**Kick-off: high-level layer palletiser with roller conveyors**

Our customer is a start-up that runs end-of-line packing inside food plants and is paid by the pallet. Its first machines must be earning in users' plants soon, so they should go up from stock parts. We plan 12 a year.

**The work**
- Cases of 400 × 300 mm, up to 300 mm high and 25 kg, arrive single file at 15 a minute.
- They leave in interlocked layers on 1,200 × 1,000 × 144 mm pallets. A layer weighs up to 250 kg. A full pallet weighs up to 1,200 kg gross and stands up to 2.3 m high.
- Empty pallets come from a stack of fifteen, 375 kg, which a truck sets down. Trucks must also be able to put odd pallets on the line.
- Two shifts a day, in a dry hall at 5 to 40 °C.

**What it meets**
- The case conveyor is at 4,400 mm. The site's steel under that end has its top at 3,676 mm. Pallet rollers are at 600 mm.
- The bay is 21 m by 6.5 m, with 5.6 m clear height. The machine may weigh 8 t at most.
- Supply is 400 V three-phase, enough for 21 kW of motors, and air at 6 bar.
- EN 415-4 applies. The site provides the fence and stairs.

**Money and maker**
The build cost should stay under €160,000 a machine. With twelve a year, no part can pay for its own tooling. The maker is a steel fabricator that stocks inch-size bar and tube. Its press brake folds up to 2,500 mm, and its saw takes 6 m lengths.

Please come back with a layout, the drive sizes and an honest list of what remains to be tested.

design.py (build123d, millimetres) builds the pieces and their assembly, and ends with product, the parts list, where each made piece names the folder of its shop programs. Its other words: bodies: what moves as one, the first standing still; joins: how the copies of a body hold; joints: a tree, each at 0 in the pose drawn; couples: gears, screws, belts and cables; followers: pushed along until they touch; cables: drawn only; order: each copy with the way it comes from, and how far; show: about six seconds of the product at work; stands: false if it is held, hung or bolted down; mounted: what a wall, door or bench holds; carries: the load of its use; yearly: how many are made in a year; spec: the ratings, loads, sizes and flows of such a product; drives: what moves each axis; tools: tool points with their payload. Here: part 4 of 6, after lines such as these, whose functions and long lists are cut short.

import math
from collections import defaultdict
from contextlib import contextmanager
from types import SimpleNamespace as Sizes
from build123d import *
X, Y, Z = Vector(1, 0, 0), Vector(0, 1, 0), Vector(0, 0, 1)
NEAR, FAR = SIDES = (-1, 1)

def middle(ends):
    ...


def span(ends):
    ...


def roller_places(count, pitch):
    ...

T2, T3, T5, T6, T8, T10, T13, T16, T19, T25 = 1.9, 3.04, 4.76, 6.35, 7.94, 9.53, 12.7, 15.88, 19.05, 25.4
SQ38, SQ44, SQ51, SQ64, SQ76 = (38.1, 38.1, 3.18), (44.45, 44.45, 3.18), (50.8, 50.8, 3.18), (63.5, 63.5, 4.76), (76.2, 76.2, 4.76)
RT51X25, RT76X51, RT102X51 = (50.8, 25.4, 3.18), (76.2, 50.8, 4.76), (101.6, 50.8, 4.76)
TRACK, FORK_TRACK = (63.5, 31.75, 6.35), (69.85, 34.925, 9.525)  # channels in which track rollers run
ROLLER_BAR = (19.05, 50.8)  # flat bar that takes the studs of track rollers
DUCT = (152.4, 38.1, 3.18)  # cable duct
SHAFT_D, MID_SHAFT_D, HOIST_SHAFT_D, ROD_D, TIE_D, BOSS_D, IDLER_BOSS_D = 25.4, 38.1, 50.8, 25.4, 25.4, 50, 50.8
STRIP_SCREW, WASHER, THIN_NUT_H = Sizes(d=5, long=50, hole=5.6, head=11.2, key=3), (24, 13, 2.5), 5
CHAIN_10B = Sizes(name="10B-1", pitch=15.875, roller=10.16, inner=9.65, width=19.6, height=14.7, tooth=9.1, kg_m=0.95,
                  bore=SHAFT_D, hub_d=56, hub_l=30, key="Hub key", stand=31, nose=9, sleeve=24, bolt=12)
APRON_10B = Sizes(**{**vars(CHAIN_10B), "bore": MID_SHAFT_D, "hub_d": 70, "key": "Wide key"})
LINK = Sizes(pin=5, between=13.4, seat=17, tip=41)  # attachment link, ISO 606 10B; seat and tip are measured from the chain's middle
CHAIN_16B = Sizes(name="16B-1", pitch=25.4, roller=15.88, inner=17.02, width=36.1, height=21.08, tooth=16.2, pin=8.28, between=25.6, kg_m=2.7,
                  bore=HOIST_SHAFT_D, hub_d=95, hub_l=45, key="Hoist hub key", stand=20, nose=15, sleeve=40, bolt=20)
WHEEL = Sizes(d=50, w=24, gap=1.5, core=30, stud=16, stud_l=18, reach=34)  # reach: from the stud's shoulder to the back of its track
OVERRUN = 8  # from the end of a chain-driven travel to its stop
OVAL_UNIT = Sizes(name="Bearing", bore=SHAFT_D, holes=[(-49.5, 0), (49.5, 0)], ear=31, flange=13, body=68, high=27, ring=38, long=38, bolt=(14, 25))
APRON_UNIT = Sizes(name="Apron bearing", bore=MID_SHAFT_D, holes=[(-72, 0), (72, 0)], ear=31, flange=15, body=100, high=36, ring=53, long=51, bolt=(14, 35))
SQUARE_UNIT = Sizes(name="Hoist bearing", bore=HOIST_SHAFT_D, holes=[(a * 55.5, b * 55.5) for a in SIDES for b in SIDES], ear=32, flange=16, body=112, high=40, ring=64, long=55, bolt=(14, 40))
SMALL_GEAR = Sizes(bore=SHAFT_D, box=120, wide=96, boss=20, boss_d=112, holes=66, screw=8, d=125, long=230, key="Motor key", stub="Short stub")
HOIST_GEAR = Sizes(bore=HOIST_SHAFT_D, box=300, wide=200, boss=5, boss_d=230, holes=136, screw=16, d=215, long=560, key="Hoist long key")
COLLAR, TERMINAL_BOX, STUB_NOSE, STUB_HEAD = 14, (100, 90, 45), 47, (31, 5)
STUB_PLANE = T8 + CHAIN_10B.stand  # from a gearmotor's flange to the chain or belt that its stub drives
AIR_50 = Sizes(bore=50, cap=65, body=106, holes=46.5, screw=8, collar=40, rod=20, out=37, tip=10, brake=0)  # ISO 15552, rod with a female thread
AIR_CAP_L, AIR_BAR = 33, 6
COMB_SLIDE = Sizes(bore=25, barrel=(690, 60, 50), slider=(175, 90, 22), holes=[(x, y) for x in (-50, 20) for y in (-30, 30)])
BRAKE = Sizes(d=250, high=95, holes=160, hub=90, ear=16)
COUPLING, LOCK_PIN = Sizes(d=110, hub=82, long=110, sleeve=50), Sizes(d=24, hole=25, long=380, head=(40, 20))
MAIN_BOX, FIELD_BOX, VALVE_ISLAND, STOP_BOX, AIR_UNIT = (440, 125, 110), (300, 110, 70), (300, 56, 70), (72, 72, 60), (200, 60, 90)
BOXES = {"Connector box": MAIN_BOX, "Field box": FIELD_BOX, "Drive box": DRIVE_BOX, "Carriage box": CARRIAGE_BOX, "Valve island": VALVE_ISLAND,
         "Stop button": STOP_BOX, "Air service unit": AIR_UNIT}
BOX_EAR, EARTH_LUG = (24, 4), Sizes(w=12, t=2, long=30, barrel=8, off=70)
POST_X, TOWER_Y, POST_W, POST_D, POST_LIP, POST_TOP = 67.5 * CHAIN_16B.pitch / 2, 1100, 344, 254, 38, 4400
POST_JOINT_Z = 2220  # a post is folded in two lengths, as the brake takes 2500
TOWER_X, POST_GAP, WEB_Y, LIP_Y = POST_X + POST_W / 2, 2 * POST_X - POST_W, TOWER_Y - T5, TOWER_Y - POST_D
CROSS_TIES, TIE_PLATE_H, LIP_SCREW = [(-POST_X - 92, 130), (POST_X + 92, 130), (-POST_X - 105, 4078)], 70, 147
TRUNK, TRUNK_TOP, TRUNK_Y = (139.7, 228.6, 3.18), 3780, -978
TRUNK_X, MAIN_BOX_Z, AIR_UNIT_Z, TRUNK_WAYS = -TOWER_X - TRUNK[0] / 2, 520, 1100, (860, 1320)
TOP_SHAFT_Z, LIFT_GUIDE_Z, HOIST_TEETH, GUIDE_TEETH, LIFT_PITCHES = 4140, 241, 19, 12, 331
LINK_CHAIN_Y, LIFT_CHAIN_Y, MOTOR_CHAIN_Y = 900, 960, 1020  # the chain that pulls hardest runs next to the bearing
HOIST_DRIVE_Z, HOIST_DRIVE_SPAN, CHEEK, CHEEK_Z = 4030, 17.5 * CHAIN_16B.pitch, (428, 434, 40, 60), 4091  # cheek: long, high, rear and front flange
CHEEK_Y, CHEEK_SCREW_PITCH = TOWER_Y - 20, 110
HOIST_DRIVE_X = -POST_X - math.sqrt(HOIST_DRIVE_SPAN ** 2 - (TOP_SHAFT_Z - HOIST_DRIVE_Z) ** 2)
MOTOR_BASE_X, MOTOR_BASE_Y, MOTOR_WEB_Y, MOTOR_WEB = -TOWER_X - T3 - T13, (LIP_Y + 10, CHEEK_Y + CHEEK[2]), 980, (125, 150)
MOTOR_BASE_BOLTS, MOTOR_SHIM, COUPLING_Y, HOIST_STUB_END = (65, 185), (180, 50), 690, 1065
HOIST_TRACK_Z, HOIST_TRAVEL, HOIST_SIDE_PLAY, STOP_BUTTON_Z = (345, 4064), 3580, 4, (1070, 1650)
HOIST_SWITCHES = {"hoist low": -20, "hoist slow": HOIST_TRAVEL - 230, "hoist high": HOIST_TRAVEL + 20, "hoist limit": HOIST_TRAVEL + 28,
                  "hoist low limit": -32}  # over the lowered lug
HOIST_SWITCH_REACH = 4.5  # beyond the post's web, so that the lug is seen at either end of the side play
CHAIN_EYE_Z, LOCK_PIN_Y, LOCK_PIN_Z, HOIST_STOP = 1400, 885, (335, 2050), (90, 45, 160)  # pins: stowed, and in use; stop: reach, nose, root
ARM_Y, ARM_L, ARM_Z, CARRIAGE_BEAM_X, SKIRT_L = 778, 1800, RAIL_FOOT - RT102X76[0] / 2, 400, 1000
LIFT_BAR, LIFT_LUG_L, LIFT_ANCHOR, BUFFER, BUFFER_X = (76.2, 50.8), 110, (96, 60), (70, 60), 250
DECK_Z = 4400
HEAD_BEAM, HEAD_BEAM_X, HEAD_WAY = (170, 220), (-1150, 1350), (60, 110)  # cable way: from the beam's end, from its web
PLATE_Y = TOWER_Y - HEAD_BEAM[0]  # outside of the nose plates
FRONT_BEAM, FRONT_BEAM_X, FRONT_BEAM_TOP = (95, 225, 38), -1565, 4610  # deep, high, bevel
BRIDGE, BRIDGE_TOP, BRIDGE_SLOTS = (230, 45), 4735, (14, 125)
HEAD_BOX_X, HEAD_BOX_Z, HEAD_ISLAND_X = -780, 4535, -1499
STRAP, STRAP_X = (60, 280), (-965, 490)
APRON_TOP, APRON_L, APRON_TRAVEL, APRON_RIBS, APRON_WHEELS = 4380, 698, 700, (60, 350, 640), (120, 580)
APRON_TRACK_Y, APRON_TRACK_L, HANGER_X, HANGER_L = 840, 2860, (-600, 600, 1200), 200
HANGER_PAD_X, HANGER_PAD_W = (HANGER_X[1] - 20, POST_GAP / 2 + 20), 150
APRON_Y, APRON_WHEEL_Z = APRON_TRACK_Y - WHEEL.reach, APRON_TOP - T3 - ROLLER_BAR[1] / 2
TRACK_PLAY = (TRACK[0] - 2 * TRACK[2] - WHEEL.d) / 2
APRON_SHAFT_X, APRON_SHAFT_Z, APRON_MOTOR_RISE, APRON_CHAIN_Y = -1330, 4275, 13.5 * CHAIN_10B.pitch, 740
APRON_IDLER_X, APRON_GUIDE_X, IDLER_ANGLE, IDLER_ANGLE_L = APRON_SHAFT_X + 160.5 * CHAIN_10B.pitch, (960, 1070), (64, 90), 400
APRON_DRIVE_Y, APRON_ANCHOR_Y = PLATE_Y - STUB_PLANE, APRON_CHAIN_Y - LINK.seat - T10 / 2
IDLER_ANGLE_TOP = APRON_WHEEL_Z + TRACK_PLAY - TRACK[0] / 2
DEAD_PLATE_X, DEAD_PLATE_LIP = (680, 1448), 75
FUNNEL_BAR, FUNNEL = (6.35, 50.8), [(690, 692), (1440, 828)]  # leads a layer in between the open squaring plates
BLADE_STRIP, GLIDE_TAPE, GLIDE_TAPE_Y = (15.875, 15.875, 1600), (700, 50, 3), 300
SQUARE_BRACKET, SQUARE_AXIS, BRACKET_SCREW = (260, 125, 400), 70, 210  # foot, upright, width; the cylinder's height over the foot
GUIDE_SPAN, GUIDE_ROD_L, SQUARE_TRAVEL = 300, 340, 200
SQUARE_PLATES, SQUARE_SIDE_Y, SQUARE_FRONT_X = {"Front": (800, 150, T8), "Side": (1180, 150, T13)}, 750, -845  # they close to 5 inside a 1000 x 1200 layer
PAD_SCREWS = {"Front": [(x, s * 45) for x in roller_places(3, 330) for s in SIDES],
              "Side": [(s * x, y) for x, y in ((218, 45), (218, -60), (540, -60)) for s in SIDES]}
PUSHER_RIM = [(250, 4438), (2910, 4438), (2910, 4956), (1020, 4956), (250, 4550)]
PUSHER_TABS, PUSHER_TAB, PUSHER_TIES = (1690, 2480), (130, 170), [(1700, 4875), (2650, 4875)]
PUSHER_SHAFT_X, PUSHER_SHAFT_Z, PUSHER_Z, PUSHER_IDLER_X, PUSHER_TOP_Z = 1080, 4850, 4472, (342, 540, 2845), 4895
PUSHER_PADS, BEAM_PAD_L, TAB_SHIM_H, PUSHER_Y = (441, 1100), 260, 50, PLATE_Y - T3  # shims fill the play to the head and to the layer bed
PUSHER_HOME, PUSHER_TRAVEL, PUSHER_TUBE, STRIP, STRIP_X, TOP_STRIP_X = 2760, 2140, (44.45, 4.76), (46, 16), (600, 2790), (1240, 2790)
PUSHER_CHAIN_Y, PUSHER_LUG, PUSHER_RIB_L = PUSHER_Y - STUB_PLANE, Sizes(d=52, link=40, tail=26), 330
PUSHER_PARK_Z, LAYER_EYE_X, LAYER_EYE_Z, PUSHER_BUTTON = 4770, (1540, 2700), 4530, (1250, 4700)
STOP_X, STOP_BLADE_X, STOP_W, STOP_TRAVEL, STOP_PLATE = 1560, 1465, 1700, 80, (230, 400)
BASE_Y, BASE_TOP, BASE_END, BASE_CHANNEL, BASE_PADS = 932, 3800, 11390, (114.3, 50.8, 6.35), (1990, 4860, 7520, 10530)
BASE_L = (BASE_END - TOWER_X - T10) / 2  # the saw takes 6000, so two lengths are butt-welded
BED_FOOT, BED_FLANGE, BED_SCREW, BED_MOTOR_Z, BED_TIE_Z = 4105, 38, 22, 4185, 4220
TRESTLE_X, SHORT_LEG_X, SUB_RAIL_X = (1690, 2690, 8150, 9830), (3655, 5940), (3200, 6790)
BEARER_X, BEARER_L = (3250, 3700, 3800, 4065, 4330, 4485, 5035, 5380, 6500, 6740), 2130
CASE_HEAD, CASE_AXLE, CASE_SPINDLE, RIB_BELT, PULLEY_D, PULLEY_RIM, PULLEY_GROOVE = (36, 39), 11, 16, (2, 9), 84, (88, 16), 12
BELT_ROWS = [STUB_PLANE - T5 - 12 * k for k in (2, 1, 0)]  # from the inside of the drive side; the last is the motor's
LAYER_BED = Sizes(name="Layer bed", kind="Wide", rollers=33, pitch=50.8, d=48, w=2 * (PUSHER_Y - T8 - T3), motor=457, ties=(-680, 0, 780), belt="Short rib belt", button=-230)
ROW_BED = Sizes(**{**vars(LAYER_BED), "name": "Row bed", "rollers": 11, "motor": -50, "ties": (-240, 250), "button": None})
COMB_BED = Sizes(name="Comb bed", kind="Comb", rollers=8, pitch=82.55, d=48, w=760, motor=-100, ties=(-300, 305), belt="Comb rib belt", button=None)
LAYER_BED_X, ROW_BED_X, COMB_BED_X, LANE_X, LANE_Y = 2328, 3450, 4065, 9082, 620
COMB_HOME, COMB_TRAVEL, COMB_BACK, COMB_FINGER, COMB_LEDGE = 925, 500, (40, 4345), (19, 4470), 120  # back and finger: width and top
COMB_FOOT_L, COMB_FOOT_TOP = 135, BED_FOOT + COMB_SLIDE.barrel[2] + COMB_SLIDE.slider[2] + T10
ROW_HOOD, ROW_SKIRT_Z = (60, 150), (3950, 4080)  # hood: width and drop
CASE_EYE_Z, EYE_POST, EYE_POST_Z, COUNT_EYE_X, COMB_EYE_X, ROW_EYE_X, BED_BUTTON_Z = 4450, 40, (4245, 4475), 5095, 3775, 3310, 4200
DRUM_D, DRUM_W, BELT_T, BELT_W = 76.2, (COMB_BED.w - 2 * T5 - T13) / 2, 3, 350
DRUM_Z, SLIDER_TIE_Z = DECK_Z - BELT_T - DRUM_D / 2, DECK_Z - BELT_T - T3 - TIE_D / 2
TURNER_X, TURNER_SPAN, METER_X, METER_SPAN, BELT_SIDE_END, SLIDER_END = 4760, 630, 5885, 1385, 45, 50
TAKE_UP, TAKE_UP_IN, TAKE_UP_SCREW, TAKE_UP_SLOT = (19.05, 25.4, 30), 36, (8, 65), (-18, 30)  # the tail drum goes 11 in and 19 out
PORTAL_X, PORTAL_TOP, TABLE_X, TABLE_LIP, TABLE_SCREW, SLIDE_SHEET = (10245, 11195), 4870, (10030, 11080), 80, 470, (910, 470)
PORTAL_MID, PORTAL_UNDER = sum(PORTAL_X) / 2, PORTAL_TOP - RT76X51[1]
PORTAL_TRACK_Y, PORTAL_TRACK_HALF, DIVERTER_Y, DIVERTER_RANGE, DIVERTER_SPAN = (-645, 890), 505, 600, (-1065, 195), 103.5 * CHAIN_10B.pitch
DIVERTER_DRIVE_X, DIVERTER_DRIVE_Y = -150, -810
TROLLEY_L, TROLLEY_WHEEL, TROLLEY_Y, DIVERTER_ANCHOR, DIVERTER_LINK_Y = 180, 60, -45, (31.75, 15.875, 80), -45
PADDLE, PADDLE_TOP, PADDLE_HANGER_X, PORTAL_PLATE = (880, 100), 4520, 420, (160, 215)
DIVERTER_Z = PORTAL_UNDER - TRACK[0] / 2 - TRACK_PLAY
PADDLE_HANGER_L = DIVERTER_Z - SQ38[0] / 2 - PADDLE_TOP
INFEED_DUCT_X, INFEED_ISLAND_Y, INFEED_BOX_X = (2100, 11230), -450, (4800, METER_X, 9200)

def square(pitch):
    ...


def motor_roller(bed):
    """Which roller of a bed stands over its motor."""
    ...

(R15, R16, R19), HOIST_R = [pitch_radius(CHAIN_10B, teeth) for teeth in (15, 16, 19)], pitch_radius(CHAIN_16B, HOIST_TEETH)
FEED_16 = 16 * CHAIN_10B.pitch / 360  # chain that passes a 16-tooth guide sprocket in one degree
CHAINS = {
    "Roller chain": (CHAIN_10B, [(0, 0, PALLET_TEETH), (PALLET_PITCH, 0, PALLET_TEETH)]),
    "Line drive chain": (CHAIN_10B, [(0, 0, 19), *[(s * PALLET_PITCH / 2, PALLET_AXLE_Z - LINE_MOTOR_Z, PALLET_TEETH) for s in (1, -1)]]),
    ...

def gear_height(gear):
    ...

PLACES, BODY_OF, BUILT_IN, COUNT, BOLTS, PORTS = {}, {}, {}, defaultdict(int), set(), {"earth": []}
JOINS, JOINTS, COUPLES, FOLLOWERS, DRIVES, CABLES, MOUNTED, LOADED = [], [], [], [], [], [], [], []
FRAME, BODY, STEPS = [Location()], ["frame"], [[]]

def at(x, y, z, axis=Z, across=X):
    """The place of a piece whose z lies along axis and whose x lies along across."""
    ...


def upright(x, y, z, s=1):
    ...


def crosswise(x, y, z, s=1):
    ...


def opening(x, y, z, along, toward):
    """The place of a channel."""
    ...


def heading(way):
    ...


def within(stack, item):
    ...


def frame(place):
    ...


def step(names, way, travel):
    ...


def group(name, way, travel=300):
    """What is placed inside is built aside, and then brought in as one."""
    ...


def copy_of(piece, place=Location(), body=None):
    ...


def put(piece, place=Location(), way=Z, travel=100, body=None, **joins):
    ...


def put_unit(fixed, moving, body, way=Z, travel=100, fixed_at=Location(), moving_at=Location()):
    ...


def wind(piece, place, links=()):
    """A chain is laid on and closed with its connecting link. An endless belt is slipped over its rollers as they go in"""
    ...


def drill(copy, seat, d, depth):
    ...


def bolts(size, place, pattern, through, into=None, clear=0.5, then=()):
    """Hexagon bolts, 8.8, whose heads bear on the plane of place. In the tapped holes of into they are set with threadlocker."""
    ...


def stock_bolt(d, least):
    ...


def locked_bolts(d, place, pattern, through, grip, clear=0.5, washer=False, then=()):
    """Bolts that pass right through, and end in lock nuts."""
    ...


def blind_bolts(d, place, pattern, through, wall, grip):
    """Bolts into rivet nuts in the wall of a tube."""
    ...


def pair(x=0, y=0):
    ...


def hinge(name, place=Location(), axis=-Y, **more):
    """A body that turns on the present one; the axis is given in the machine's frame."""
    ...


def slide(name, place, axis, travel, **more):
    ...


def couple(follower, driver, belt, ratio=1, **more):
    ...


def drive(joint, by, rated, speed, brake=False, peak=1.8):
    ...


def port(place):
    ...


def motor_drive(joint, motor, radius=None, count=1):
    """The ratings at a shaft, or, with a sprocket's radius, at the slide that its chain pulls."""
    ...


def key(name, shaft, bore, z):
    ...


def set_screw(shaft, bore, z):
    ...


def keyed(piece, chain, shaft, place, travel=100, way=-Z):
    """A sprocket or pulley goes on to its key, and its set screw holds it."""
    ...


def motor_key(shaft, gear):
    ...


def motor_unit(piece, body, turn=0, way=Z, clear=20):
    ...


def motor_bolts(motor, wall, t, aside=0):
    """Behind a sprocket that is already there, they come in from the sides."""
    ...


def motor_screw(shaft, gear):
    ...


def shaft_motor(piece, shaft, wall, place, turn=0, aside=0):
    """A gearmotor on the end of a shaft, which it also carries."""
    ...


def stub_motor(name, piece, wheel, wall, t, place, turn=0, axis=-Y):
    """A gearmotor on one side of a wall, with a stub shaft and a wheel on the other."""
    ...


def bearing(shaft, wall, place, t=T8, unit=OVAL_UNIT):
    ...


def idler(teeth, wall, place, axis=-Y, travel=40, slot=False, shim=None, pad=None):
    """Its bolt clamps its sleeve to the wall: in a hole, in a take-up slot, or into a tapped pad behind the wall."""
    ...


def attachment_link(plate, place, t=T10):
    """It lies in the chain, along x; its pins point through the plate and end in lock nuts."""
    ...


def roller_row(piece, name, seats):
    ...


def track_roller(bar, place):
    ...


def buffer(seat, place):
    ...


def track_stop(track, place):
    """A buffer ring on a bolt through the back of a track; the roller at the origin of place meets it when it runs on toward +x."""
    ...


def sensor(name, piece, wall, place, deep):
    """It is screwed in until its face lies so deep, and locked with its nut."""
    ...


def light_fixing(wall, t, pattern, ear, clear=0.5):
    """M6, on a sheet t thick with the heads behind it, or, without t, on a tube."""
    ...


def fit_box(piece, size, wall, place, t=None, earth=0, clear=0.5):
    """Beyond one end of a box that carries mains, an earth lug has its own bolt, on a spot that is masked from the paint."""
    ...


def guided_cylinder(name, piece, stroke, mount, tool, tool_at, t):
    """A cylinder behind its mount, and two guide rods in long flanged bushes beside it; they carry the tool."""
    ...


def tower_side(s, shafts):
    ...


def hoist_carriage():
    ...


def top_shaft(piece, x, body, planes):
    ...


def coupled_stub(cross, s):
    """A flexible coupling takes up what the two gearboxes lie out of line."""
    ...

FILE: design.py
def hoist_drive(posts):
    """Each gearmotor carries its own stub, and hangs on a bracket on a front post; shims under the bracket take up its chain."""
    body, motors, bases, sprockets = hinge("hoist motors", Pos(HOIST_DRIVE_X, 0, HOIST_DRIVE_Z)), {}, {}, {}
    with group("hoist drive", -X):
        cross = put("Hoist cross shaft", at(HOIST_DRIVE_X, 0, HOIST_DRIVE_Z, Y), body=body)
        for s, side in zip(SIDES, ("Near", "Far")):
            shaft, flange = coupled_stub(cross, s), at(HOIST_DRIVE_X, s * MOTOR_WEB_Y, HOIST_DRIVE_Z, -s * Y)
            with frame(flange):
                motor_key(shaft, HOIST_GEAR)
                motors[s] = motor_unit(side + " hoist gearmotor", body, -90 * s, -Z, TOWER_Y - MOTOR_WEB_Y + 10)
                motor_screw(shaft, HOIST_GEAR)
            with group("motor bracket", s * Y):
                web = put("Motor web", upright(HOIST_DRIVE_X, s * (MOTOR_WEB_Y + T8 / 2), HOIST_DRIVE_Z))
                bases[s] = put("Motor base", crosswise(MOTOR_BASE_X + T13 / 2, s * MOTOR_CHAIN_Y, CHEEK_Z, s), X, weld=[web])
            with frame(flange):
                motor_bolts(motors[s], web, T8)
            sprockets[s] = keyed("Hoist sprocket", CHAIN_16B, shaft, at(HOIST_DRIVE_X, s * MOTOR_CHAIN_Y, HOIST_DRIVE_Z, s * Y), way=Z)
    for s, base in bases.items():
        (across, up), y = MOTOR_BASE_BOLTS, s * (MOTOR_WEB_Y - 30)
        for a in SIDES:
            put("Motor shim", crosswise(-TOWER_X - T3 / 2, y, CHEEK_Z + a * up), s * Y, 260)
        locked_bolts(12, crosswise(MOTOR_BASE_X, y, CHEEK_Z, -1), [*pair(across, up), *pair(-across, up)], [base, posts[-POST_X, s].upper], T13 + T3 + T5)
    motor_drive("hoist", motors[NEAR], HOIST_R, count=2)  # the near motor is named for both, which are coupled
    return sprockets, bases


def hoist_safeguards(posts):
    """One switch calls for creep speed, 40 mm/s, 250 before the top; two see the lug 5 before the ends; the final limits, 3 past the top and 7 past the bottom, drop the brakes.
    An eye watches each lift chain. For work in the hoistway the four pins are moved to the upper holes, and the carriage is set down on them"""
    for name, z in HOIST_SWITCHES.items():
        one = posts[-POST_X, NEAR if name.endswith("limit") else FAR]
        sensor(name, "Proximity switch", one.upper if z > 0 else one.lower, upright(one.x - (LIFT_BAR[0] + ROLLER_BAR[0]) / 2, one.s * TOWER_Y, ARM_Z + z, -one.s), T5 + HOIST_SWITCH_REACH)
    for k, ((x, s), one) in enumerate(posts.items(), 1):
        buffer(one.stop, at(*one.buffer_at, -Z))
        sensor(("lift chain", x, s), "Photo eye", one.lower, upright(x - HOIST_R, s * TOWER_Y, CHAIN_EYE_Z, -s), T5 - 0.3)
        inward = -math.copysign(1, x)
        seats = [crosswise(x + inward * POST_W / 2, s * LOCK_PIN_Y, z, inward) for z in LOCK_PIN_Z]
        for seat in seats:
            for wall in [one.lower] + ["Cable trunk-1"] * (x < 0 and s == NEAR):
                drill(wall, seat, LOCK_PIN.hole, LOCK_PIN.long)
        put("Lock pin", seats[0], inward * X, LOCK_PIN.long + 10, slide(f"lock pin {k}", seats[0], inward * X, (0, LOCK_PIN.long - 20), comes_out=True))


def tower():
    bodies = [hinge("top shaft", Pos(a * POST_X, 0, TOP_SHAFT_Z)) for a in SIDES]
    posts = tower_side(FAR, bodies)
    yokes = hoist_carriage()
    front, front_wheels = top_shaft("Front top shaft", -POST_X, bodies[0], (LINK_CHAIN_Y, LIFT_CHAIN_Y, MOTOR_CHAIN_Y))
    rear, rear_wheels = top_shaft("Rear top shaft", POST_X, bodies[1], (LINK_CHAIN_Y, LIFT_CHAIN_Y))
    tie_plates = []
    for x, z in CROSS_TIES:
        with group("cross tie", X * math.copysign(1, x)):
            tie, centre = put("Cross tie", upright(x, 0, z)), math.copysign(POST_X, x)
            tie_plates += [(centre, s, z, put("Tie plate", upright(centre, s * (LIP_Y - T8 / 2), z), s * Y, weld=[tie])) for s in SIDES]
    posts = {(one.x, one.s): one for one in posts + tower_side(NEAR, bodies)}
    for x, s, z, plate in tie_plates:
        half = posts[x, s].lower if z < POST_JOINT_Z else posts[x, s].upper
        for a in SIDES:
            locked_bolts(8, at(x + a * LIP_SCREW, s * (LIP_Y - T8), z, -s * Y), pair(y=20), [plate, half], T8 + T5,
                         then=[Z * math.copysign(700, POST_JOINT_Z - z), X * -a * LIP_SCREW, Y * -300 * s])
    for x, s in posts:
        with frame(upright(x, s * WEB_Y, TOP_SHAFT_Z, s)):
            set_screw(front if x < 0 else rear, HOIST_SHAFT_D, SQUARE_UNIT.long - 5)
    with frame(at(POST_X, TOWER_Y + T25, TOP_SHAFT_Z, Y)):  # the safety brake acts on the top shaft itself
        key("Hoist long key", rear, HOIST_SHAFT_D, (BRAKE.high + COLLAR) / 2)
        put_unit("Safety brake", "Safety brake hub", bodies[1], travel=130)
        bolts((12, 35), Pos(0, 0, BRAKE.ear), square(BRAKE.holes), [], posts[POST_X, FAR].plate)
        set_screw(rear, HOIST_SHAFT_D, BRAKE.high + COLLAR / 2)
        PORTS["brake"] = port(at(0, 0.38 * BRAKE.d, 40, Y))
    drivers, bases = hoist_drive(posts)
    for (x, s), one in posts.items():
        chain, wheel = wind("Lift chain", upright(x, s * LIFT_CHAIN_Y, TOP_SHAFT_Z)), (front_wheels if x < 0 else rear_wheels)[LIFT_CHAIN_Y, s]
        bottom, guide = one.idlers
        for yoke in yokes[x, s]:
            couple(guide, yoke, chain, 360 / GUIDE_TEETH / CHAIN_16B.pitch)
        couple(wheel, guide, chain, GUIDE_TEETH / HOIST_TEETH)
        couple(bottom, wheel, chain)
    for s, side in zip(SIDES, ("Near", "Far")):
        couple(rear_wheels[LINK_CHAIN_Y, s], front_wheels[LINK_CHAIN_Y, s], wind("Link chain", upright(-POST_X, s * LINK_CHAIN_Y, TOP_SHAFT_Z)))
        couple(drivers[s], front_wheels[MOTOR_CHAIN_Y, s], wind("Hoist drive chain", upright(HOIST_DRIVE_X, s * MOTOR_CHAIN_Y, HOIST_DRIVE_Z)))
        cheek = put(side + " drive cheek", at(MOTOR_BASE_X, s * CHEEK_Y, CHEEK_Z, s * Z, -X), s * Y)
        bolts((8, 16), crosswise(MOTOR_BASE_X - T5, s * (MOTOR_BASE_Y[1] - 16), CHEEK_Z, -1), [(0, z) for z in roller_places(4, CHEEK_SCREW_PITCH)], [cheek], bases[s])
    hoist_safeguards(posts)
    for a, z in zip(SIDES, STOP_BUTTON_Z):
        fit_box("Stop button", STOP_BOX, posts[a * POST_X, NEAR].lower, at(a * POST_X - 115, -TOWER_Y, z, -Y, Z), T5, clear=POST_D)
    fit_box("Connector box", MAIN_BOX, "Cable trunk-1", at(TRUNK_X, TRUNK_Y + TRUNK[1] / 2, MAIN_BOX_Z, Y, Z), earth=-1)
    fit_box("Air service unit", AIR_UNIT, "Cable trunk-1", at(TRUNK_X, TRUNK_Y + TRUNK[1] / 2, AIR_UNIT_Z, Y, Z))
    for z in TRUNK_WAYS:
        put("Trunk edge trim", upright(TRUNK_X, TRUNK_Y + TRUNK[1] / 2, z), Y, 20)
    return posts

# ---- Layer head

def head_frame():
    head, track_z, top = Sizes(beam={}, nose={}, track={}, angle={}, pads={}), APRON_WHEEL_Z + TRACK_PLAY, POST_TOP + HEAD_BEAM[1]
    head.front = put("Front beam", upright(FRONT_BEAM_X, 0, FRONT_BEAM_TOP))
    for s, side in zip(SIDES, ("Near", "Far")):
        head.nose[s] = put(side + " nose plate", upright(APRON_SHAFT_X, s * (PLATE_Y - T8 / 2), APRON_SHAFT_Z), X, weld=[head.front])
        beam = head.beam[s] = put("Head beam", crosswise(middle(HEAD_BEAM_X), s * TOWER_Y, top, -s), s * Y, weld=[head.nose[s]])
        for a in SIDES:
            put("Hanger pad", at(a * middle(HANGER_PAD_X), s * (PLATE_Y + HANGER_PAD_W / 2), POST_TOP + T5 + T13 / 2), -s * Y, HEAD_BEAM[0], weld=[beam])
        head.pads[s] = [put("Beam pad", upright(x, s * (PLATE_Y + T13 / 2), top - HEAD_BEAM[1] / 2), -s * Y, weld=[beam]) for x in PUSHER_PADS]
        hangers = [put("Track hanger", crosswise(x, s * APRON_TRACK_Y, POST_TOP, s), -Z, weld=[beam]) for x in HANGER_X]
        hangers.append(put("Track block", upright(15 - APRON_TRACK_L / 2, s * (PLATE_Y - T8 + APRON_TRACK_Y) / 2, track_z), -s * Y, weld=[head.nose[s]]))
        head.track[s] = put("Apron track", opening(0, s * APRON_TRACK_Y, track_z, X, -s * Y), -s * Y, weld=hangers)
        head.angle[s] = put("Idler angle", at(APRON_GUIDE_X[1], s * (APRON_CHAIN_Y + CHAIN_10B.stand), IDLER_ANGLE_TOP, -s * X, s * Y), -Z, weld=[head.track[s]])
    put("Bridge", at(APRON_SHAFT_X + 95, 0, BRIDGE_TOP, -Y, -Z), travel=200, weld=head.nose.values())
    head.cross = put("Head cross tube", upright(SQUARE_FRONT_X - BRACKET_SCREW, 0, POST_TOP + T5 + 2 * SQUARE_AXIS + RT102X51[1] / 2), weld=head.nose.values())
    return head


def apron_half(name, a):
    under = APRON_TOP - T3
    with within(BODY, slide(name.lower() + " apron", Pos(0, 0, APRON_WHEEL_Z), a * X, (0, APRON_TRAVEL + OVERRUN))), group("apron half", X, 2300):
        centre = a * (APRON_L / 2 + 1)
        plate = put("Apron plate", at(centre, 0, APRON_TOP - T3 / 2))
        ribs = [put("Apron rib", upright(a * x, 0, under - RT51X25[1] / 2), -Z, weld=[plate]) for x in APRON_RIBS]
        bars = {s: put("Apron bar", crosswise(centre, s * (APRON_Y - ROLLER_BAR[0] / 2), APRON_WHEEL_Z, s), -Z, weld=[plate, *ribs]) for s in SIDES}
        anchors = {s: put(name + " apron anchor", upright(a * APRON_RIBS[0], s * APRON_ANCHOR_Y, APRON_SHAFT_Z), -Z, weld=ribs[:1]) for s in SIDES}
        for s in SIDES:
            for x in APRON_WHEELS:
                track_roller(bars[s], at(a * x, s * APRON_Y, APRON_WHEEL_Z, s * Y))
        return {s: attachment_link(anchors[s], at(a * APRON_RIBS[0], s * APRON_CHAIN_Y, APRON_SHAFT_Z - a * R19, -s * Y)) for s in SIDES}


def apron(head):
    """The upper strand of each chain moves the front half, the lower strand the rear half."""
    front, rear = apron_half("Front", -1), apron_half("Rear", 1)
    for s in SIDES:
        for a in SIDES:
            track_stop(head.track[s], at(a * (APRON_WHEELS[1] + APRON_TRAVEL), s * APRON_TRACK_Y, APRON_WHEEL_Z + TRACK_PLAY, s * Y, a * X))
    with frame(Pos(APRON_SHAFT_X, 0, APRON_SHAFT_Z)):
        with group("apron shaft", -Z):
            shaft = put("Apron shaft", at(0, 0, 0, Y), body=hinge("apron shaft"))
            wheels = {s: keyed("Apron sprocket", APRON_10B, shaft, at(0, s * APRON_CHAIN_Y, 0, -s * Y), 280) for s in SIDES}
            driven = keyed("Apron sprocket", APRON_10B, shaft, at(0, -APRON_DRIVE_Y, 0, Y), 130)
        for s in SIDES:
            bearing(shaft, head.nose[s], upright(0, s * PLATE_Y, 0, -s), unit=APRON_UNIT)
        motor, sprocket = stub_motor("apron motor", "Brake gearmotor", "Sprocket 19", head.nose[NEAR], T8, upright(0, -PLATE_Y, APRON_MOTOR_RISE), 90)
        for s in SIDES:
            lower, end, upper = [idler(teeth, head.angle[s], at(x, s * APRON_CHAIN_Y, z, -s * Y), slot=not z) for x, z, teeth in CHAINS["Apron chain"][1][1:]]
            chain = wind("Apron chain", upright(0, s * APRON_CHAIN_Y, 0), (front[s], rear[s]))
            couple(upper, front[s], chain, 1 / FEED_16)
            couple(wheels[s], upper, chain, 16 / 19)
            couple(rear[s], lower, chain, FEED_16)
            couple(lower, wheels[s], chain, 19 / 16)
            couple(end, wheels[s], chain)
        couple(sprocket, driven, wind("Apron drive chain", upright(0, -APRON_DRIVE_Y, 0)))
    motor_drive("front apron", motor, R19)
    PORTS["apron motor"] = PORTS[motor[0]]
    sensor("apron shut", "Proximity switch", head.track[NEAR], upright(-APRON_WHEELS[0], -APRON_TRACK_Y, APRON_WHEEL_Z + TRACK_PLAY), TRACK[2] - 0.3)


def squarer(name, where, support, place):
    t = SQUARE_PLATES[where][2]
    with frame(place):
        with group("squarer", Y if where == "Front" else -X, 350):
            bracket = put("Cylinder bracket")
            with frame(at(T8, SQUARE_AXIS, 0, -X, Z)):
                plate = guided_cylinder(name, "Long cylinder", SQUARE_TRAVEL, bracket, where + " squaring plate", Pos(0, 0, t / 2), t)
                with within(BODY, name):
                    pad = put(where + " squaring pad", Pos(0, 0, AIR_50.out + t + T13 / 2))
                    bolts(stock_bolt(6, t + 12), at(0, 0, AIR_50.out, -Z, -X), PAD_SCREWS[where], [plate], pad)
        if where == "Front":
            blind_bolts(8, at(BRACKET_SCREW, T8, 0, Y), pair(y=85), [bracket], support, T8)
        else:
            locked_bolts(8, at(BRACKET_SCREW, T8, 0, Y), pair(y=85), [bracket, support], T8 + T5)


def dead_plate(tracks):
    """Under a layer its free edge comes down on the apron, on two tapes; the strip on its lip backs the stop blade."""
    top = APRON_WHEEL_Z + TRACK_PLAY + TRACK[0] / 2 + T6
    with group("dead plate", Z, 350):
        plate = put("Dead plate", upright(DEAD_PLATE_X[1], 0, top))
        for s in SIDES:
            a, b = [Vector(x, s * y, top + FUNNEL_BAR[1] / 2) for x, y in FUNNEL]
            put("Funnel bar", opening(*(a + b) / 2, (b - a).normalized(), Z), weld=[plate])
        strip = put("Blade strip", upright(DEAD_PLATE_X[1] + BLADE_STRIP[0] / 2, 0, top - 30), X)
        bolts((6, 20), crosswise(DEAD_PLATE_X[1] - T6, 0, top - 30, -1), [(y, 0) for y in roller_places(6, 300)], [plate], strip)
        for s in SIDES:
            put("Glide tape", Pos(DEAD_PLATE_X[0] + GLIDE_TAPE[0] / 2, s * GLIDE_TAPE_Y, top - T6), -Z, glue=[plate])
    for s in SIDES:
        bolts((5, 12), at(middle(DEAD_PLATE_X), s * (APRON_TRACK_Y - 19), top), [(x - 50, 0) for x in roller_places(3, 280)], [plate], tracks[s])


def layer_head(posts):
    with group("head", Z):
        head = head_frame()
        fit_box("Field box", FIELD_BOX, head.beam[NEAR], at(HEAD_BOX_X, -WEB_Y, HEAD_BOX_Z, Y), T5, earth=1)
        for a, x in zip(SIDES, HEAD_BEAM_X):
            put("Beam edge trim", Pos(x - a * HEAD_WAY[0], HEAD_WAY[1] - TOWER_Y, POST_TOP), -Z, 20)
        apron(head)
        squarer("front squarer", "Front", head.cross, at(SQUARE_FRONT_X, 0, POST_TOP + T5 + 2 * SQUARE_AXIS, -Y, -X))
        dead_plate(head.track)
        fit_box("Valve island", VALVE_ISLAND, head.front, at(HEAD_ISLAND_X, 0, FRONT_BEAM_TOP, Z, Y), T5)
    for (x, s), one in posts.items():
        bolts((12, 20), at(x, s * (PLATE_Y + 45), POST_TOP + T5), pair(130), [head.beam[s]], one.cap)
        strap_x, z = STRAP_X[x > 0], POST_TOP - 75
        strap = put("Head strap", upright(strap_x, s * (TOWER_Y + T8 / 2), z), s * Y)
        for seat, wall in zip(pair(y=115), (one.cover if x > 0 else one.upper, head.beam[s])):
            locked_bolts(10, upright(strap_x, s * (TOWER_Y + T8), z, -s), [seat], [strap, wall], T8 + T5, then=[Z * -70, Y * -400 * s] * (wall == one.cover))
        if (x, s) == (POST_X, NEAR):
            sensor("load top", "Photo eye", strap, upright(strap_x, -TOWER_Y - T8, z - 20), T8 + 3)
    for s, side in zip(SIDES, ("near", "far")):
        squarer(side + " squarer", "Side", head.beam[s], crosswise(0, s * SQUARE_SIDE_Y, POST_TOP + T5, s))
    return head


def flight_bar():
    """It goes round with its chains. At the end of its stroke the brake holds it as the layer's backstop, while the next layer gathers behind it;
    when the layer has gone down, it runs on round the nose and back over the top, and parks on the rear strand."""
    with within(BODY, slide("pusher", Pos(PUSHER_HOME, 0, PUSHER_Z), X, (-PUSHER_TRAVEL, 0))), group("flight bar", -Z):
        bar = put("Pusher bar", upright(PUSHER_HOME, 0, PUSHER_Z))
        lugs = {s: put("Pusher lug", upright(PUSHER_HOME, s * (PUSHER_CHAIN_Y - LINK.seat - T10 / 2), PUSHER_Z), s * Y, weld=[bar]) for s in SIDES}
        return {s: attachment_link(lugs[s], at(PUSHER_HOME + PUSHER_LUG.link, s * PUSHER_CHAIN_Y, PUSHER_Z, -s * Y)) for s in SIDES}


def chain_strip(piece, ends, z, screws, plate, s):
    """The chain runs on it, and the bar's lug passes 2 from its face."""
    face, screw = s * (PUSHER_Y - T8 - STRIP[0]), STRIP_SCREW
    strip = put(piece, crosswise(middle(ends), face + s * STRIP[0] / 2, z, s), -Z if z < PUSHER_Z else -s * Y, 250)
    seats = [at(middle(ends) + x, face, z, -s * Y) for x in roller_places(screws, 285)]
    step([copy_of("Strip screw", seat) for seat in seats], -s * Y, 2 * screw.long)
    for seat in seats:
        drill(strip, seat, screw.hole, screw.long)
        drill(plate, seat, screw.d, screw.long + T8)


def pusher_idler(k, plate, s, travel=150, **seat):
    x, z, teeth = CHAINS["Pusher chain"][1][k]
    return idler(teeth, plate, at(PUSHER_SHAFT_X + x, s * PUSHER_CHAIN_Y, PUSHER_SHAFT_Z + z, -s * Y), travel=travel, **seat), teeth


def layer_pusher(head, bed_sides):
    (x0, z0), (x1, z1) = PUSHER_RIM[4], PUSHER_RIM[3]
    slope, beside = Vector(x1 - x0, 0, z1 - z0).normalized(), (CHAIN_10B.height + STRIP[1]) / 2 + 0.3
    with group("pusher frame", Z, 450):
        plates = {NEAR: put("Near pusher plate", upright(PUSHER_SHAFT_X, T8 / 2 - PUSHER_Y, PUSHER_SHAFT_Z))}
        ties = [put("Pusher tie", upright(x, 0, z), Y, weld=[plates[NEAR]]) for x, z in PUSHER_TIES]
        plates[FAR] = put("Far pusher plate", upright(PUSHER_SHAFT_X, PUSHER_Y - T8 / 2, PUSHER_SHAFT_Z), Y, weld=ties)
        for s in SIDES:
            put("Pusher brace", at((x0 + x1) / 2, s * (PUSHER_Y - RT51X25[0] / 2), (z0 + z1) / 2, slope, Y) * Pos(0, RT51X25[1] / 2), weld=[plates[s]])
            put("Pusher rib", at(PUSHER_TABS[0], s * (PUSHER_Y + RT51X25[1] / 2), PUSHER_RIM[0][1]), s * Y, weld=[plates[s]])
        for s in SIDES:
            chain_strip("Pusher strip", STRIP_X, PUSHER_Z + beside, 8, plates[s], s)
            chain_strip("Top strip", TOP_STRIP_X, PUSHER_TOP_Z + R15 - beside, 6, plates[s], s)
        idlers = {s: [pusher_idler(k, plates[s], s, slot=k == 5) for k in (1, 4, 5, 6)] for s in SIDES}
        links = flight_bar()
        for s in SIDES:
            chain_strip("Pusher strip", STRIP_X, PUSHER_Z - beside, 8, plates[s], s)
        with frame(at(PUSHER_SHAFT_X, 0, PUSHER_SHAFT_Z, -Z, -X)):
            with group("pusher shaft", -Z):
                shaft = put("Pusher shaft", at(0, 0, 0, Y), body=hinge("pusher shaft"))
                wheels = {s: keyed("Sprocket 19", CHAIN_10B, shaft, at(0, s * PUSHER_CHAIN_Y, 0, s * Y), 240, Z) for s in SIDES}  # hubs outward: the bar passes
            bearing(shaft, plates[FAR], upright(0, PUSHER_Y, 0, -1))
            motor = shaft_motor("Brake gearmotor", shaft, plates[NEAR], upright(0, -PUSHER_Y, 0), 180, aside=100)
    for s in SIDES:
        shims = [put("Pad shim", upright(x, s * (PUSHER_Y + T3 / 2), POST_TOP + HEAD_BEAM[1] / 2), [Z * 120, X * -300, Z * 400]) for x in PUSHER_PADS]
        for x, shim, pad in zip(PUSHER_PADS, shims, head.pads[s]):
            bolts((10, 25), at(x, s * (PUSHER_Y - T8), POST_TOP + 180, -s * Y), pair(25), [plates[s], shim], pad, clear=150)
        for x in PUSHER_TABS:
            z = PUSHER_RIM[0][1] - PUSHER_TAB[1] + 30
            shim = put("Tab shim", upright(x, s * (LAYER_BED.w + T3) / 2, z), [X * -150, Y * 300 * s])
            locked_bolts(12, at(x, s * PUSHER_Y, z, s * Y), pair(45), [plates[s], shim, bed_sides[s]], T8 + T3 + T5, clear=150)
        nose, (guide, _) = [pusher_idler(k, plates[s], s, 90, shim=shims[0], pad=head.pads[s][0]) for k in (2, 3)]
        chain = wind("Pusher chain", upright(PUSHER_SHAFT_X, s * PUSHER_CHAIN_Y, PUSHER_SHAFT_Z), [links[s]])
        couple(guide, links[s], chain, 1 / FEED_16)
        couple(wheels[s], guide, chain, -16 / 19, crossed=True)
        for wheel, teeth in (nose, *idlers[s]):
            couple(wheel, guide, chain, 16 / teeth)
    motor_drive("pusher", motor, R19)
    PORTS["pusher motor"] = PORTS[motor[0]]
    eyes = [(x, LAYER_EYE_Z) for x in LAYER_EYE_X] + [(PUSHER_IDLER_X[2] + R15 - 20, PUSHER_PARK_Z)]  # layer at the blade, layer clear of the bar, bar parked
    PORTS["pusher eyes"] = [sensor("pusher", "Photo eye", plates[NEAR], upright(x, -PUSHER_Y, z), T8 + 3) for x, z in eyes]
    PORTS["head button"] = socket(fit_box("Stop button", STOP_BOX, plates[NEAR], upright(PUSHER_BUTTON[0], -PUSHER_Y, PUSHER_BUTTON[1]), T8, clear=150), X)


# ---- Infeed

def base_rail(s, rear_post):
    """Gives the channels of the first and of the second length."""
    z, joint, lengths = BASE_TOP - BASE_CHANNEL[0] / 2, BASE_END - BASE_L, ([], [])
    with group("base rail", X):
        for b, channels in zip(SIDES, lengths):
            for k, a in enumerate(SIDES):
                channels.append(put("Base channel", opening(joint + b * BASE_L / 2, s * BASE_Y, z, X, a * Y), X, weld=channels + lengths[0][k:k + 1]))
        plate = put("Base plate", crosswise(TOWER_X + T10 / 2, s * BASE_Y, z), -X, weld=lengths[0])
        MOUNTED.extend(put("Base pad", at(x, s * BASE_Y, BASE_TOP - BASE_CHANNEL[0] - T10 / 2), -Z, weld=lengths[x > joint]) for x in BASE_PADS)
    locked_bolts(12, crosswise(TOWER_X + T10, s * BASE_Y, z), pair(y=82), [plate, rear_post], T10 + T5)
    return lengths


@contextmanager
def on_base(name, rails, leg, top):
    """A weldment that is bolted on to the base rails."""
    with group(name, Z):
        feet, legs = {}, {}

        def stand(x, s, under):
            legs[x, s] = put(leg, at(x, s * BASE_Y, (top + BASE_TOP + T8) / 2), -Z, weld=[under])
            feet[x, s] = put("Foot plate", at(x, s * BASE_Y, BASE_TOP + T8 / 2), -Z, weld=[legs[x, s]])
            return legs[x, s]
        yield stand
    for (x, s), foot in feet.items():
        for seat, rail in zip(pair(57, 29), rails[s][x > BASE_END - BASE_L]):
            locked_bolts(10, at(x, s * BASE_Y, BASE_TOP + T8), [seat], [foot, rail], T8 + BASE_CHANNEL[2])


def diverter(tracks, motor_plate, idler_plate):
    """Cases arrive on the far lane. The paddle waits at its outer guide, and sweeps those that the pattern wants on the near lane across the table."""
    with within(BODY, slide("diverter", Pos(0, DIVERTER_Y, DIVERTER_Z), Y, (DIVERTER_RANGE[0] - OVERRUN, DIVERTER_RANGE[1] + OVERRUN))):
        with frame(Pos(0, DIVERTER_Y, DIVERTER_Z)), group("diverter", [Y * (PORTAL_TRACK_Y[0] - DIVERTER_Y - TROLLEY_Y - TROLLEY_L / 2 - 25), Z * -200, X * -1200]):
            beam, end = put("Diverter beam", crosswise(0, 0, 0)), PORTAL_TRACK_HALF - WHEEL.reach
            bars = {a: put("Trolley bar", upright(a * (end - ROLLER_BAR[0] / 2), TROLLEY_Y, 0, a), a * X, weld=[beam]) for a in SIDES}
            hangers = [put("Paddle hanger", at(a * PADDLE_HANGER_X, 0, -(SQ38[0] + PADDLE_HANGER_L) / 2), -Z, weld=[beam]) for a in SIDES]
            put("Paddle", upright(0, 0, PADDLE_TOP - PADDLE[1] / 2 - DIVERTER_Z), -Z, weld=hangers)
            in_chain = at(DIVERTER_DRIVE_X + R19, DIVERTER_LINK_Y, PORTAL_TOP - CHAIN_10B.stand - DIVERTER_Z, -Z, Y)
            anchor = put("Diverter anchor", in_chain * crosswise(DIVERTER_ANCHOR[2] / 4, 0, LINK.seat + DIVERTER_ANCHOR[1] / 2), weld=[beam])
            link = attachment_link(anchor, in_chain, DIVERTER_ANCHOR[1])
            for a in SIDES:
                for s in SIDES:
                    track_roller(bars[a], crosswise(a * end, TROLLEY_Y + s * TROLLEY_WHEEL, 0, a))
    for a, track in zip(SIDES, tracks):
        for s, travel in zip(SIDES, DIVERTER_RANGE):
            track_stop(track, at(a * PORTAL_TRACK_HALF, DIVERTER_Y + travel + TROLLEY_Y + s * TROLLEY_WHEEL, DIVERTER_Z + TRACK_PLAY, a * X, s * Y))
    with frame(at(DIVERTER_DRIVE_X, DIVERTER_DRIVE_Y, PORTAL_TOP - CHAIN_10B.stand, Z, Y)):
        motor, sprocket = stub_motor("diverter motor", "Diverter gearmotor", "Sprocket 19", motor_plate, T8, Pos(0, 0, STUB_PLANE), -90, Z)
        guide, end = [idler(teeth, plate, at(x, y, 0, -Z), Z, 150, slot=not y) for plate, (x, y, teeth) in zip((motor_plate, idler_plate), CHAINS["Diverter chain"][1][1:])]
        chain = wind("Diverter chain", Location(), [link])
    couple(guide, link, chain, 1 / FEED_16)
    couple(sprocket, guide, chain, 16 / 19)
    couple(end, sprocket, chain)
    motor_drive("diverter", motor, R19)
    ends = [DIVERTER_Y + travel + TROLLEY_Y + s * TROLLEY_WHEEL for s, travel in zip(SIDES, DIVERTER_RANGE)]
    switches = [sensor("diverter", "Proximity switch", tracks[1], crosswise(PORTAL_TRACK_HALF, y, DIVERTER_Z + TRACK_PLAY), TRACK[2] - 0.3) for y in ends]
    PORTS["infeed motors"], PORTS["infeed inputs"] = [PORTS[motor[0]]], switches


def sub_frame(rails):
    """The bearers are bolted from below on to two rails; the row bed's two are joined by a skirt."""
    under, sub_rails, bearers = BED_FOOT - RT102X51[0], {}, {}
    for s in SIDES:
        with on_base("sub rail", rails, "Short leg", under - SQ51[0]) as stand:
            sub_rails[s] = put("Sub rail", crosswise(middle(SUB_RAIL_X), s * BASE_Y, under - SQ51[0] / 2))
            for x in SHORT_LEG_X:
                stand(x, s, sub_rails[s])
    for places in (BEARER_X[:2], *[(x,) for x in BEARER_X[2:]]):
        with group("bearer", Z):
            skirt = [put("Row bed skirt", upright(middle(places), -(BEARER_L + T3) / 2, middle(ROW_SKIRT_Z)))] if places[1:] else []
            for x in places:
                bearers[x] = put("Lane bearer" if x == BEARER_X[-1] else "Bearer", at(x, 0, under + RT102X51[0] / 2, Y, Z), weld=skirt)
    for x, bearer in bearers.items():
        for s, rail in sub_rails.items():
            blind_bolts(8, at(x, s * BASE_Y, under - SQ51[0], -Z), [(0, 0)], [rail], bearer, SQ51[0])
    return bearers


def infeed_frame(posts):
    """Gives the cross members that the beds stand on, by their places."""
    rails, bearers = {s: base_rail(s, posts[POST_X, s].upper) for s in SIDES}, {}
    for x in TRESTLE_X:
        with on_base("trestle", rails, "Trestle leg", BED_FOOT - SQ64[0]) as stand:
            bearers[x] = put("Trestle beam", upright(x, 0, BED_FOOT - SQ64[0] / 2))
            for s in SIDES:
                stand(x, s, bearers[x])
    bearers.update(sub_frame(rails))
    with on_base("portal", rails, "Portal leg", PORTAL_UNDER) as stand:
        z = middle((PORTAL_UNDER, PORTAL_TOP))
        beams = [put("Portal beam", upright(PORTAL_X[0], 0, z))]
        sides = [put("Portal side", crosswise(PORTAL_MID, s * BASE_Y, z), X, weld=beams) for s in SIDES]
        beams.append(put("Portal beam", upright(PORTAL_X[1], 0, z), X, weld=sides))
        for x, beam in zip(PORTAL_X, beams):
            legs = [stand(x, s, beam) for s in SIDES]
            bearers[x] = put("Portal bearer", upright(x, 0, BED_FOOT - SQ64[0] / 2), X, weld=legs)
        tracks = [put("Portal track", opening(PORTAL_MID + a * PORTAL_TRACK_HALF, middle(PORTAL_TRACK_Y), PORTAL_UNDER - TRACK[0] / 2, Y, -a * X), -Z, weld=[beam]) for a, beam in zip(SIDES, beams)]
        plates = [put(piece, at(PORTAL_MID + DIVERTER_DRIVE_X, DIVERTER_DRIVE_Y + y, PORTAL_TOP + T8 / 2), weld=[side])
                  for piece, y, side in zip(("Portal motor plate", "Portal idler plate"), (0, DIVERTER_SPAN), sides)]
    with frame(Pos(PORTAL_MID, 0, 0)):
        diverter(tracks, *plates)
    return bearers


def infeed_ducts(bearers):
    ducts = [put("Infeed duct", opening(middle(INFEED_DUCT_X) + a * span(INFEED_DUCT_X) / 4, 0, BED_FOOT, X, Z)) for a in SIDES]
    for duct, seats in zip(ducts, ((TRESTLE_X[1], BEARER_X[-3]), (TRESTLE_X[2], PORTAL_X[1]))):
        for x in seats:
            blind_bolts(8, at(x, 0, BED_FOOT + DUCT[2]), [(0, 0)], [duct], bearers[x], DUCT[2])
    PORTS["infeed boxes"] = [fit_box(piece, BOXES[piece], ducts[x > middle(INFEED_DUCT_X)], at(x, 0, BED_FOOT + DUCT[2]), DUCT[2], earth=x == METER_X)
                             for piece, x in zip(("Field box", "Drive box", "Field box"), INFEED_BOX_X)]
    fit_box("Valve island", VALVE_ISLAND, bearers[TRESTLE_X[0]], crosswise(TRESTLE_X[0] + SQ64[0] / 2, INFEED_ISLAND_Y, BED_FOOT - SQ64[0] / 2))


def hold_down(sides, bearers, places):
    for side in sides:
        y = (PLACES[side] * Pos(T5 + BED_SCREW, 0, 0)).position.Y
        for x in places:
            blind_bolts(8, at(x, y, BED_FOOT + T5), [(0, 0)], [side], bearers[x], T5)


def roller_bed(bed, x, y, turn=0, way=(Z, 450)):
    """The rollers stand between two bolted sides, and drive each other by ribbed belts."""
    inside, places, axle_z, driven = bed.w / 2 - T5, roller_places(bed.rollers, bed.pitch), DECK_Z - bed.d / 2, motor_roller(bed)
    with group("bed", *way), frame(Pos(x, y, 0) * Rot(0, 0, turn)):
        sides = [put(bed.name + " drive side", crosswise(0, -inside, BED_FOOT, -1))]
        if bed is COMB_BED:  # it bears the edge of a combed case
            put("Comb ledge", at(0, -(bed.w + COMB_LEDGE) / 2, DECK_Z - 2 - T5 / 2), weld=sides)
        if bed is ROW_BED:
            put("Row bed hood", upright(bed.rollers * bed.pitch / 2, -(bed.w + ROW_HOOD[0]) / 2, DECK_Z - 2), -Y, weld=sides)
        ties = [put(bed.kind + " tie", upright(u, 0, BED_TIE_Z), Y) for u in bed.ties]
        bolts((10, 20), at(0, -bed.w / 2, BED_TIE_Z, -Y), [(u, 0) for u in bed.ties], sides, ties)
        motor, pulley = stub_motor(bed.name.lower(), "Bed gearmotor", "Bed pulley", sides[0], T5, upright(places[driven], -bed.w / 2, BED_MOTOR_Z))
        motor_drive(BODY_OF[pulley], motor)
        PORTS["infeed motors"].append(PORTS[motor[0]])
        rollers = roller_row(bed.kind + " roller", "case roller", [at(u, -inside, axle_z, Y) for u in places])
        belt = wind("Bed drive belt", at(places[driven], BELT_ROWS[2] - inside, BED_MOTOR_Z, Y, Z))
        couple(rollers[driven], pulley, belt, (PULLEY_D + RIB_BELT[0]) / (CASE_HEAD[0] + RIB_BELT[0]))
        for k in [*range(driven - 1, -1, -1), *range(driven, bed.rollers - 1)]:
            couple(*rollers[k:k + 2][::1 if k < driven else -1], wind(bed.belt, upright(places[k], BELT_ROWS[k % 2] - inside, axle_z)))
        sides.append(put(bed.name + " side", crosswise(0, inside, BED_FOOT), Y))
        bolts((10, 20), at(0, bed.w / 2, BED_TIE_Z, Y), [(u, 0) for u in bed.ties], sides[1:], ties)
        if bed.button and y >= 0:  # along the far side
            button = fit_box("Stop button", STOP_BOX, sides[1], upright(bed.button, bed.w / 2, BED_BUTTON_Z, -1), T5)
            PORTS["infeed inputs"].append(socket(button, -Z, Vector(heading(Y)) * 16))
    return sides


def slider_bed(piece, places, y, spine=()):
    """A plate on square ties carries the belt's upper run."""
    with group("slider", Y if y >= 0 else -Y):
        plate = put(piece, at(0, y, DECK_Z - BELT_T - T3 / 2))
        ties = [put("Slider tie", upright(x, y, SLIDER_TIE_Z), -Z, weld=[plate]) for x in places]
    JOINS.extend([tie, other, "weld"] for tie in ties for other in spine)
    return ties


def case_turner(y):
    """Two belts side by side: when their speeds differ, the case on them swings round."""
    places, sides = (-TURNER_SPAN / 4, TURNER_SPAN / 4), []
    with group("turner", Z), frame(Pos(TURNER_X, y, 0)):
        spine = put("Turner spine", upright(0, 0, DRUM_Z))
        ties = {s: slider_bed("Turner slider", places, s * (T13 + DRUM_W) / 2, [spine]) for s in SIDES}
        for s in SIDES:
            with frame(at(-TURNER_SPAN / 2, s * T13 / 2, DRUM_Z, s * Y)):
                motor = put_unit("Drum motor axle", "Drum motor", hinge("turning belt"), travel=20)
                PORTS["infeed motors"].append(port(Pos(0, 0, DRUM_W + T5)))
            with frame(at(TURNER_SPAN / 2, s * T13 / 2, DRUM_Z, s * Y)):
                _, tail = put_unit("Turner drum axle", "Turner drum", hinge("tail drum"), travel=20)
            couple(tail, motor[1], wind("Turning belt", upright(-TURNER_SPAN / 2, s * (T13 + DRUM_W) / 2, DRUM_Z)))
            drive(BODY_OF[motor[1]], motor, 5, 1200)
            sides.append(put("Turner side", crosswise(0, s * (COMB_BED.w / 2 - T5), BED_FOOT, s), s * Y))
            bolts((10, 20), at(0, s * COMB_BED.w / 2, SLIDER_TIE_Z, s * Y), [(x, 0) for x in places], sides[-1:], ties[s])
    return sides


def metering_belt(y):
    places, end, outside = roller_places(3, 500), METER_SPAN / 2, DRUM_W / 2 + T5
    flange, seat, sides, blocks, pads = upright(-end, -outside, DRUM_Z), upright(-end, outside, DRUM_Z, -1) * Rot(0, 0, -40), [], [], []

    def side(piece, s, ties=None):
        with group("belt side", s * Y):
            sides.append(put(piece, crosswise(0, s * DRUM_W / 2, BED_FOOT, s)))
            blocks.append(put("Take-up block", at(end - TAKE_UP_IN, s * (outside + TAKE_UP[1] / 2), DRUM_Z), s * Y, weld=sides[-1:]))
            if s == FAR:
                pads.append(put("Bearing pad", seat * Pos(0, 0, T13 / 2), Y, weld=sides[-1:]))
        ties = ties or slider_bed("Meter slider", places, 0)
        bolts((10, 20), at(0, s * outside, SLIDER_TIE_Z, s * Y), [(x, 0) for x in places], sides[-1:], ties)
        return ties
    with group("metering belt", Z), frame(Pos(METER_X, y, 0)):
        body = hinge("metering belt", flange)
        ties = side("Meter drive side", NEAR)
        with frame(flange):
            motor = motor_unit("Bed gearmotor", body)
            motor_bolts(motor, sides[0], T5)
        with within(BODY, body), group("drive drum", Y):
            shaft = put("Drum shaft", upright(-end, (T13 + OVAL_UNIT.long - gear_height(SMALL_GEAR)) / 2, DRUM_Z))
            discs = [put("Drum disc", at(-end, s * (BELT_W / 2 - 4), DRUM_Z, -s * Y), s * Y, 180, weld=[shaft]) for s in SIDES]
            drum = put("Drum tube", upright(-end, 0, DRUM_Z), Y, 420, weld=discs)
            with frame(flange):
                motor_key(shaft, SMALL_GEAR)
        with frame(flange):
            motor_screw(shaft, SMALL_GEAR)
        with frame(at(end, -DRUM_W / 2, DRUM_Z, Y)):
            _, tail = put_unit("Tail drum axle", "Tail drum", hinge("tail drum"), travel=40)
        couple(tail, drum, wind("Metering belt", upright(-end, 0, DRUM_Z)))
        side("Meter side", FAR, ties)
        for s, block in zip(SIDES, blocks):
            put("Nut M8", crosswise(end - TAKE_UP_IN - TAKE_UP[0] / 2, s * (outside + TAKE_UP[1] / 2), DRUM_Z, -1), -X, 40)
            bolts(TAKE_UP_SCREW, crosswise(end - CASE_AXLE / math.sqrt(3) - TAKE_UP_SCREW[1], s * (outside + TAKE_UP[1] / 2), DRUM_Z, -1), [(0, 0)], [], block)
        bearing(shaft, pads[0], seat * Pos(0, 0, T13), T13)
    motor_drive(body, motor)
    PORTS["infeed motors"].append(PORTS[motor[0]])
    return sides


def row_comb(s, bearer):
    """It pushes a case right out of its lane's path, so that the next one comes alongside. With 400 x 300 cases one lane gives two files
    and the other a file of turned cases, ten in all; the lanes change parts from layer to layer, which interlocks the load."""
    (long, wide, high), top, face = COMB_SLIDE.barrel, COMB_FOOT_TOP - BED_FOOT, COMB_HOME - LANE_Y
    with frame(at(COMB_BED_X, s * LANE_Y, BED_FOOT, Z, s * Y)):
        body = slide(("near", "far")[s > 0] + " comb", Pos(0, 0, high), X, (-COMB_TRAVEL, 0))
        unit = put_unit("Comb cylinder", "Comb cylinder slider", body, moving_at=Pos(COMB_TRAVEL / 2, 0, top - T10))
        light_fixing(bearer, None, pair((long + BOX_EAR[0]) / 2), BOX_EAR[1])
        PORTS[body] = [port(at(x, -wide / 2, high / 2, -Y)) for x, _ in pair(long / 2 - 25)]
        with within(BODY, body):
            with group("comb", Z):
                foot = put("Comb foot", Pos(face + T13 + 5 - COMB_FOOT_L / 2, 0, top - T10 / 2))
                put("Row comb", crosswise(face + T13 / 2, 0, top), weld=[foot])
            bolts((6, 20), Pos(COMB_TRAVEL / 2, 0, top), COMB_SLIDE.holes, [foot], unit[1])
    drive(body, unit, AIR_BAR / 10 * math.pi / 4 * COMB_SLIDE.bore ** 2, 500, peak=1)


def case_eye(wall, place, t=T5):
    PORTS["infeed inputs"].append(sensor("case", "Photo eye", wall, place, t + 3))


def eye_post(side, x, y, s):
    post = put("Eye post", upright(x, y + s * T5 / 2, middle(EYE_POST_Z), -s), s * Y)
    locked_bolts(6, upright(x, y + s * T5, EYE_POST_Z[0] + 30, -s), pair(y=15), [post, side], 2 * T5)
    case_eye(post, upright(x, y + s * T5, CASE_EYE_Z, -s))


def layer_stop(trestle):
    with group("layer stop", Z), frame(Pos(STOP_X, 0, BED_FOOT)):
        plate = put("Stop plate", Pos(0, 0, T8 / 2))
        with frame(at(0, 0, 0, Z, Y)):
            guided_cylinder("stop blade", "Short cylinder", STOP_TRAVEL, plate, "Stop blade", crosswise(0, STOP_X - STOP_BLADE_X, 0, -1), T5)
    blind_bolts(8, at(TRESTLE_X[0], 0, BED_FOOT + T8), pair(y=160), [plate], trestle, T8)
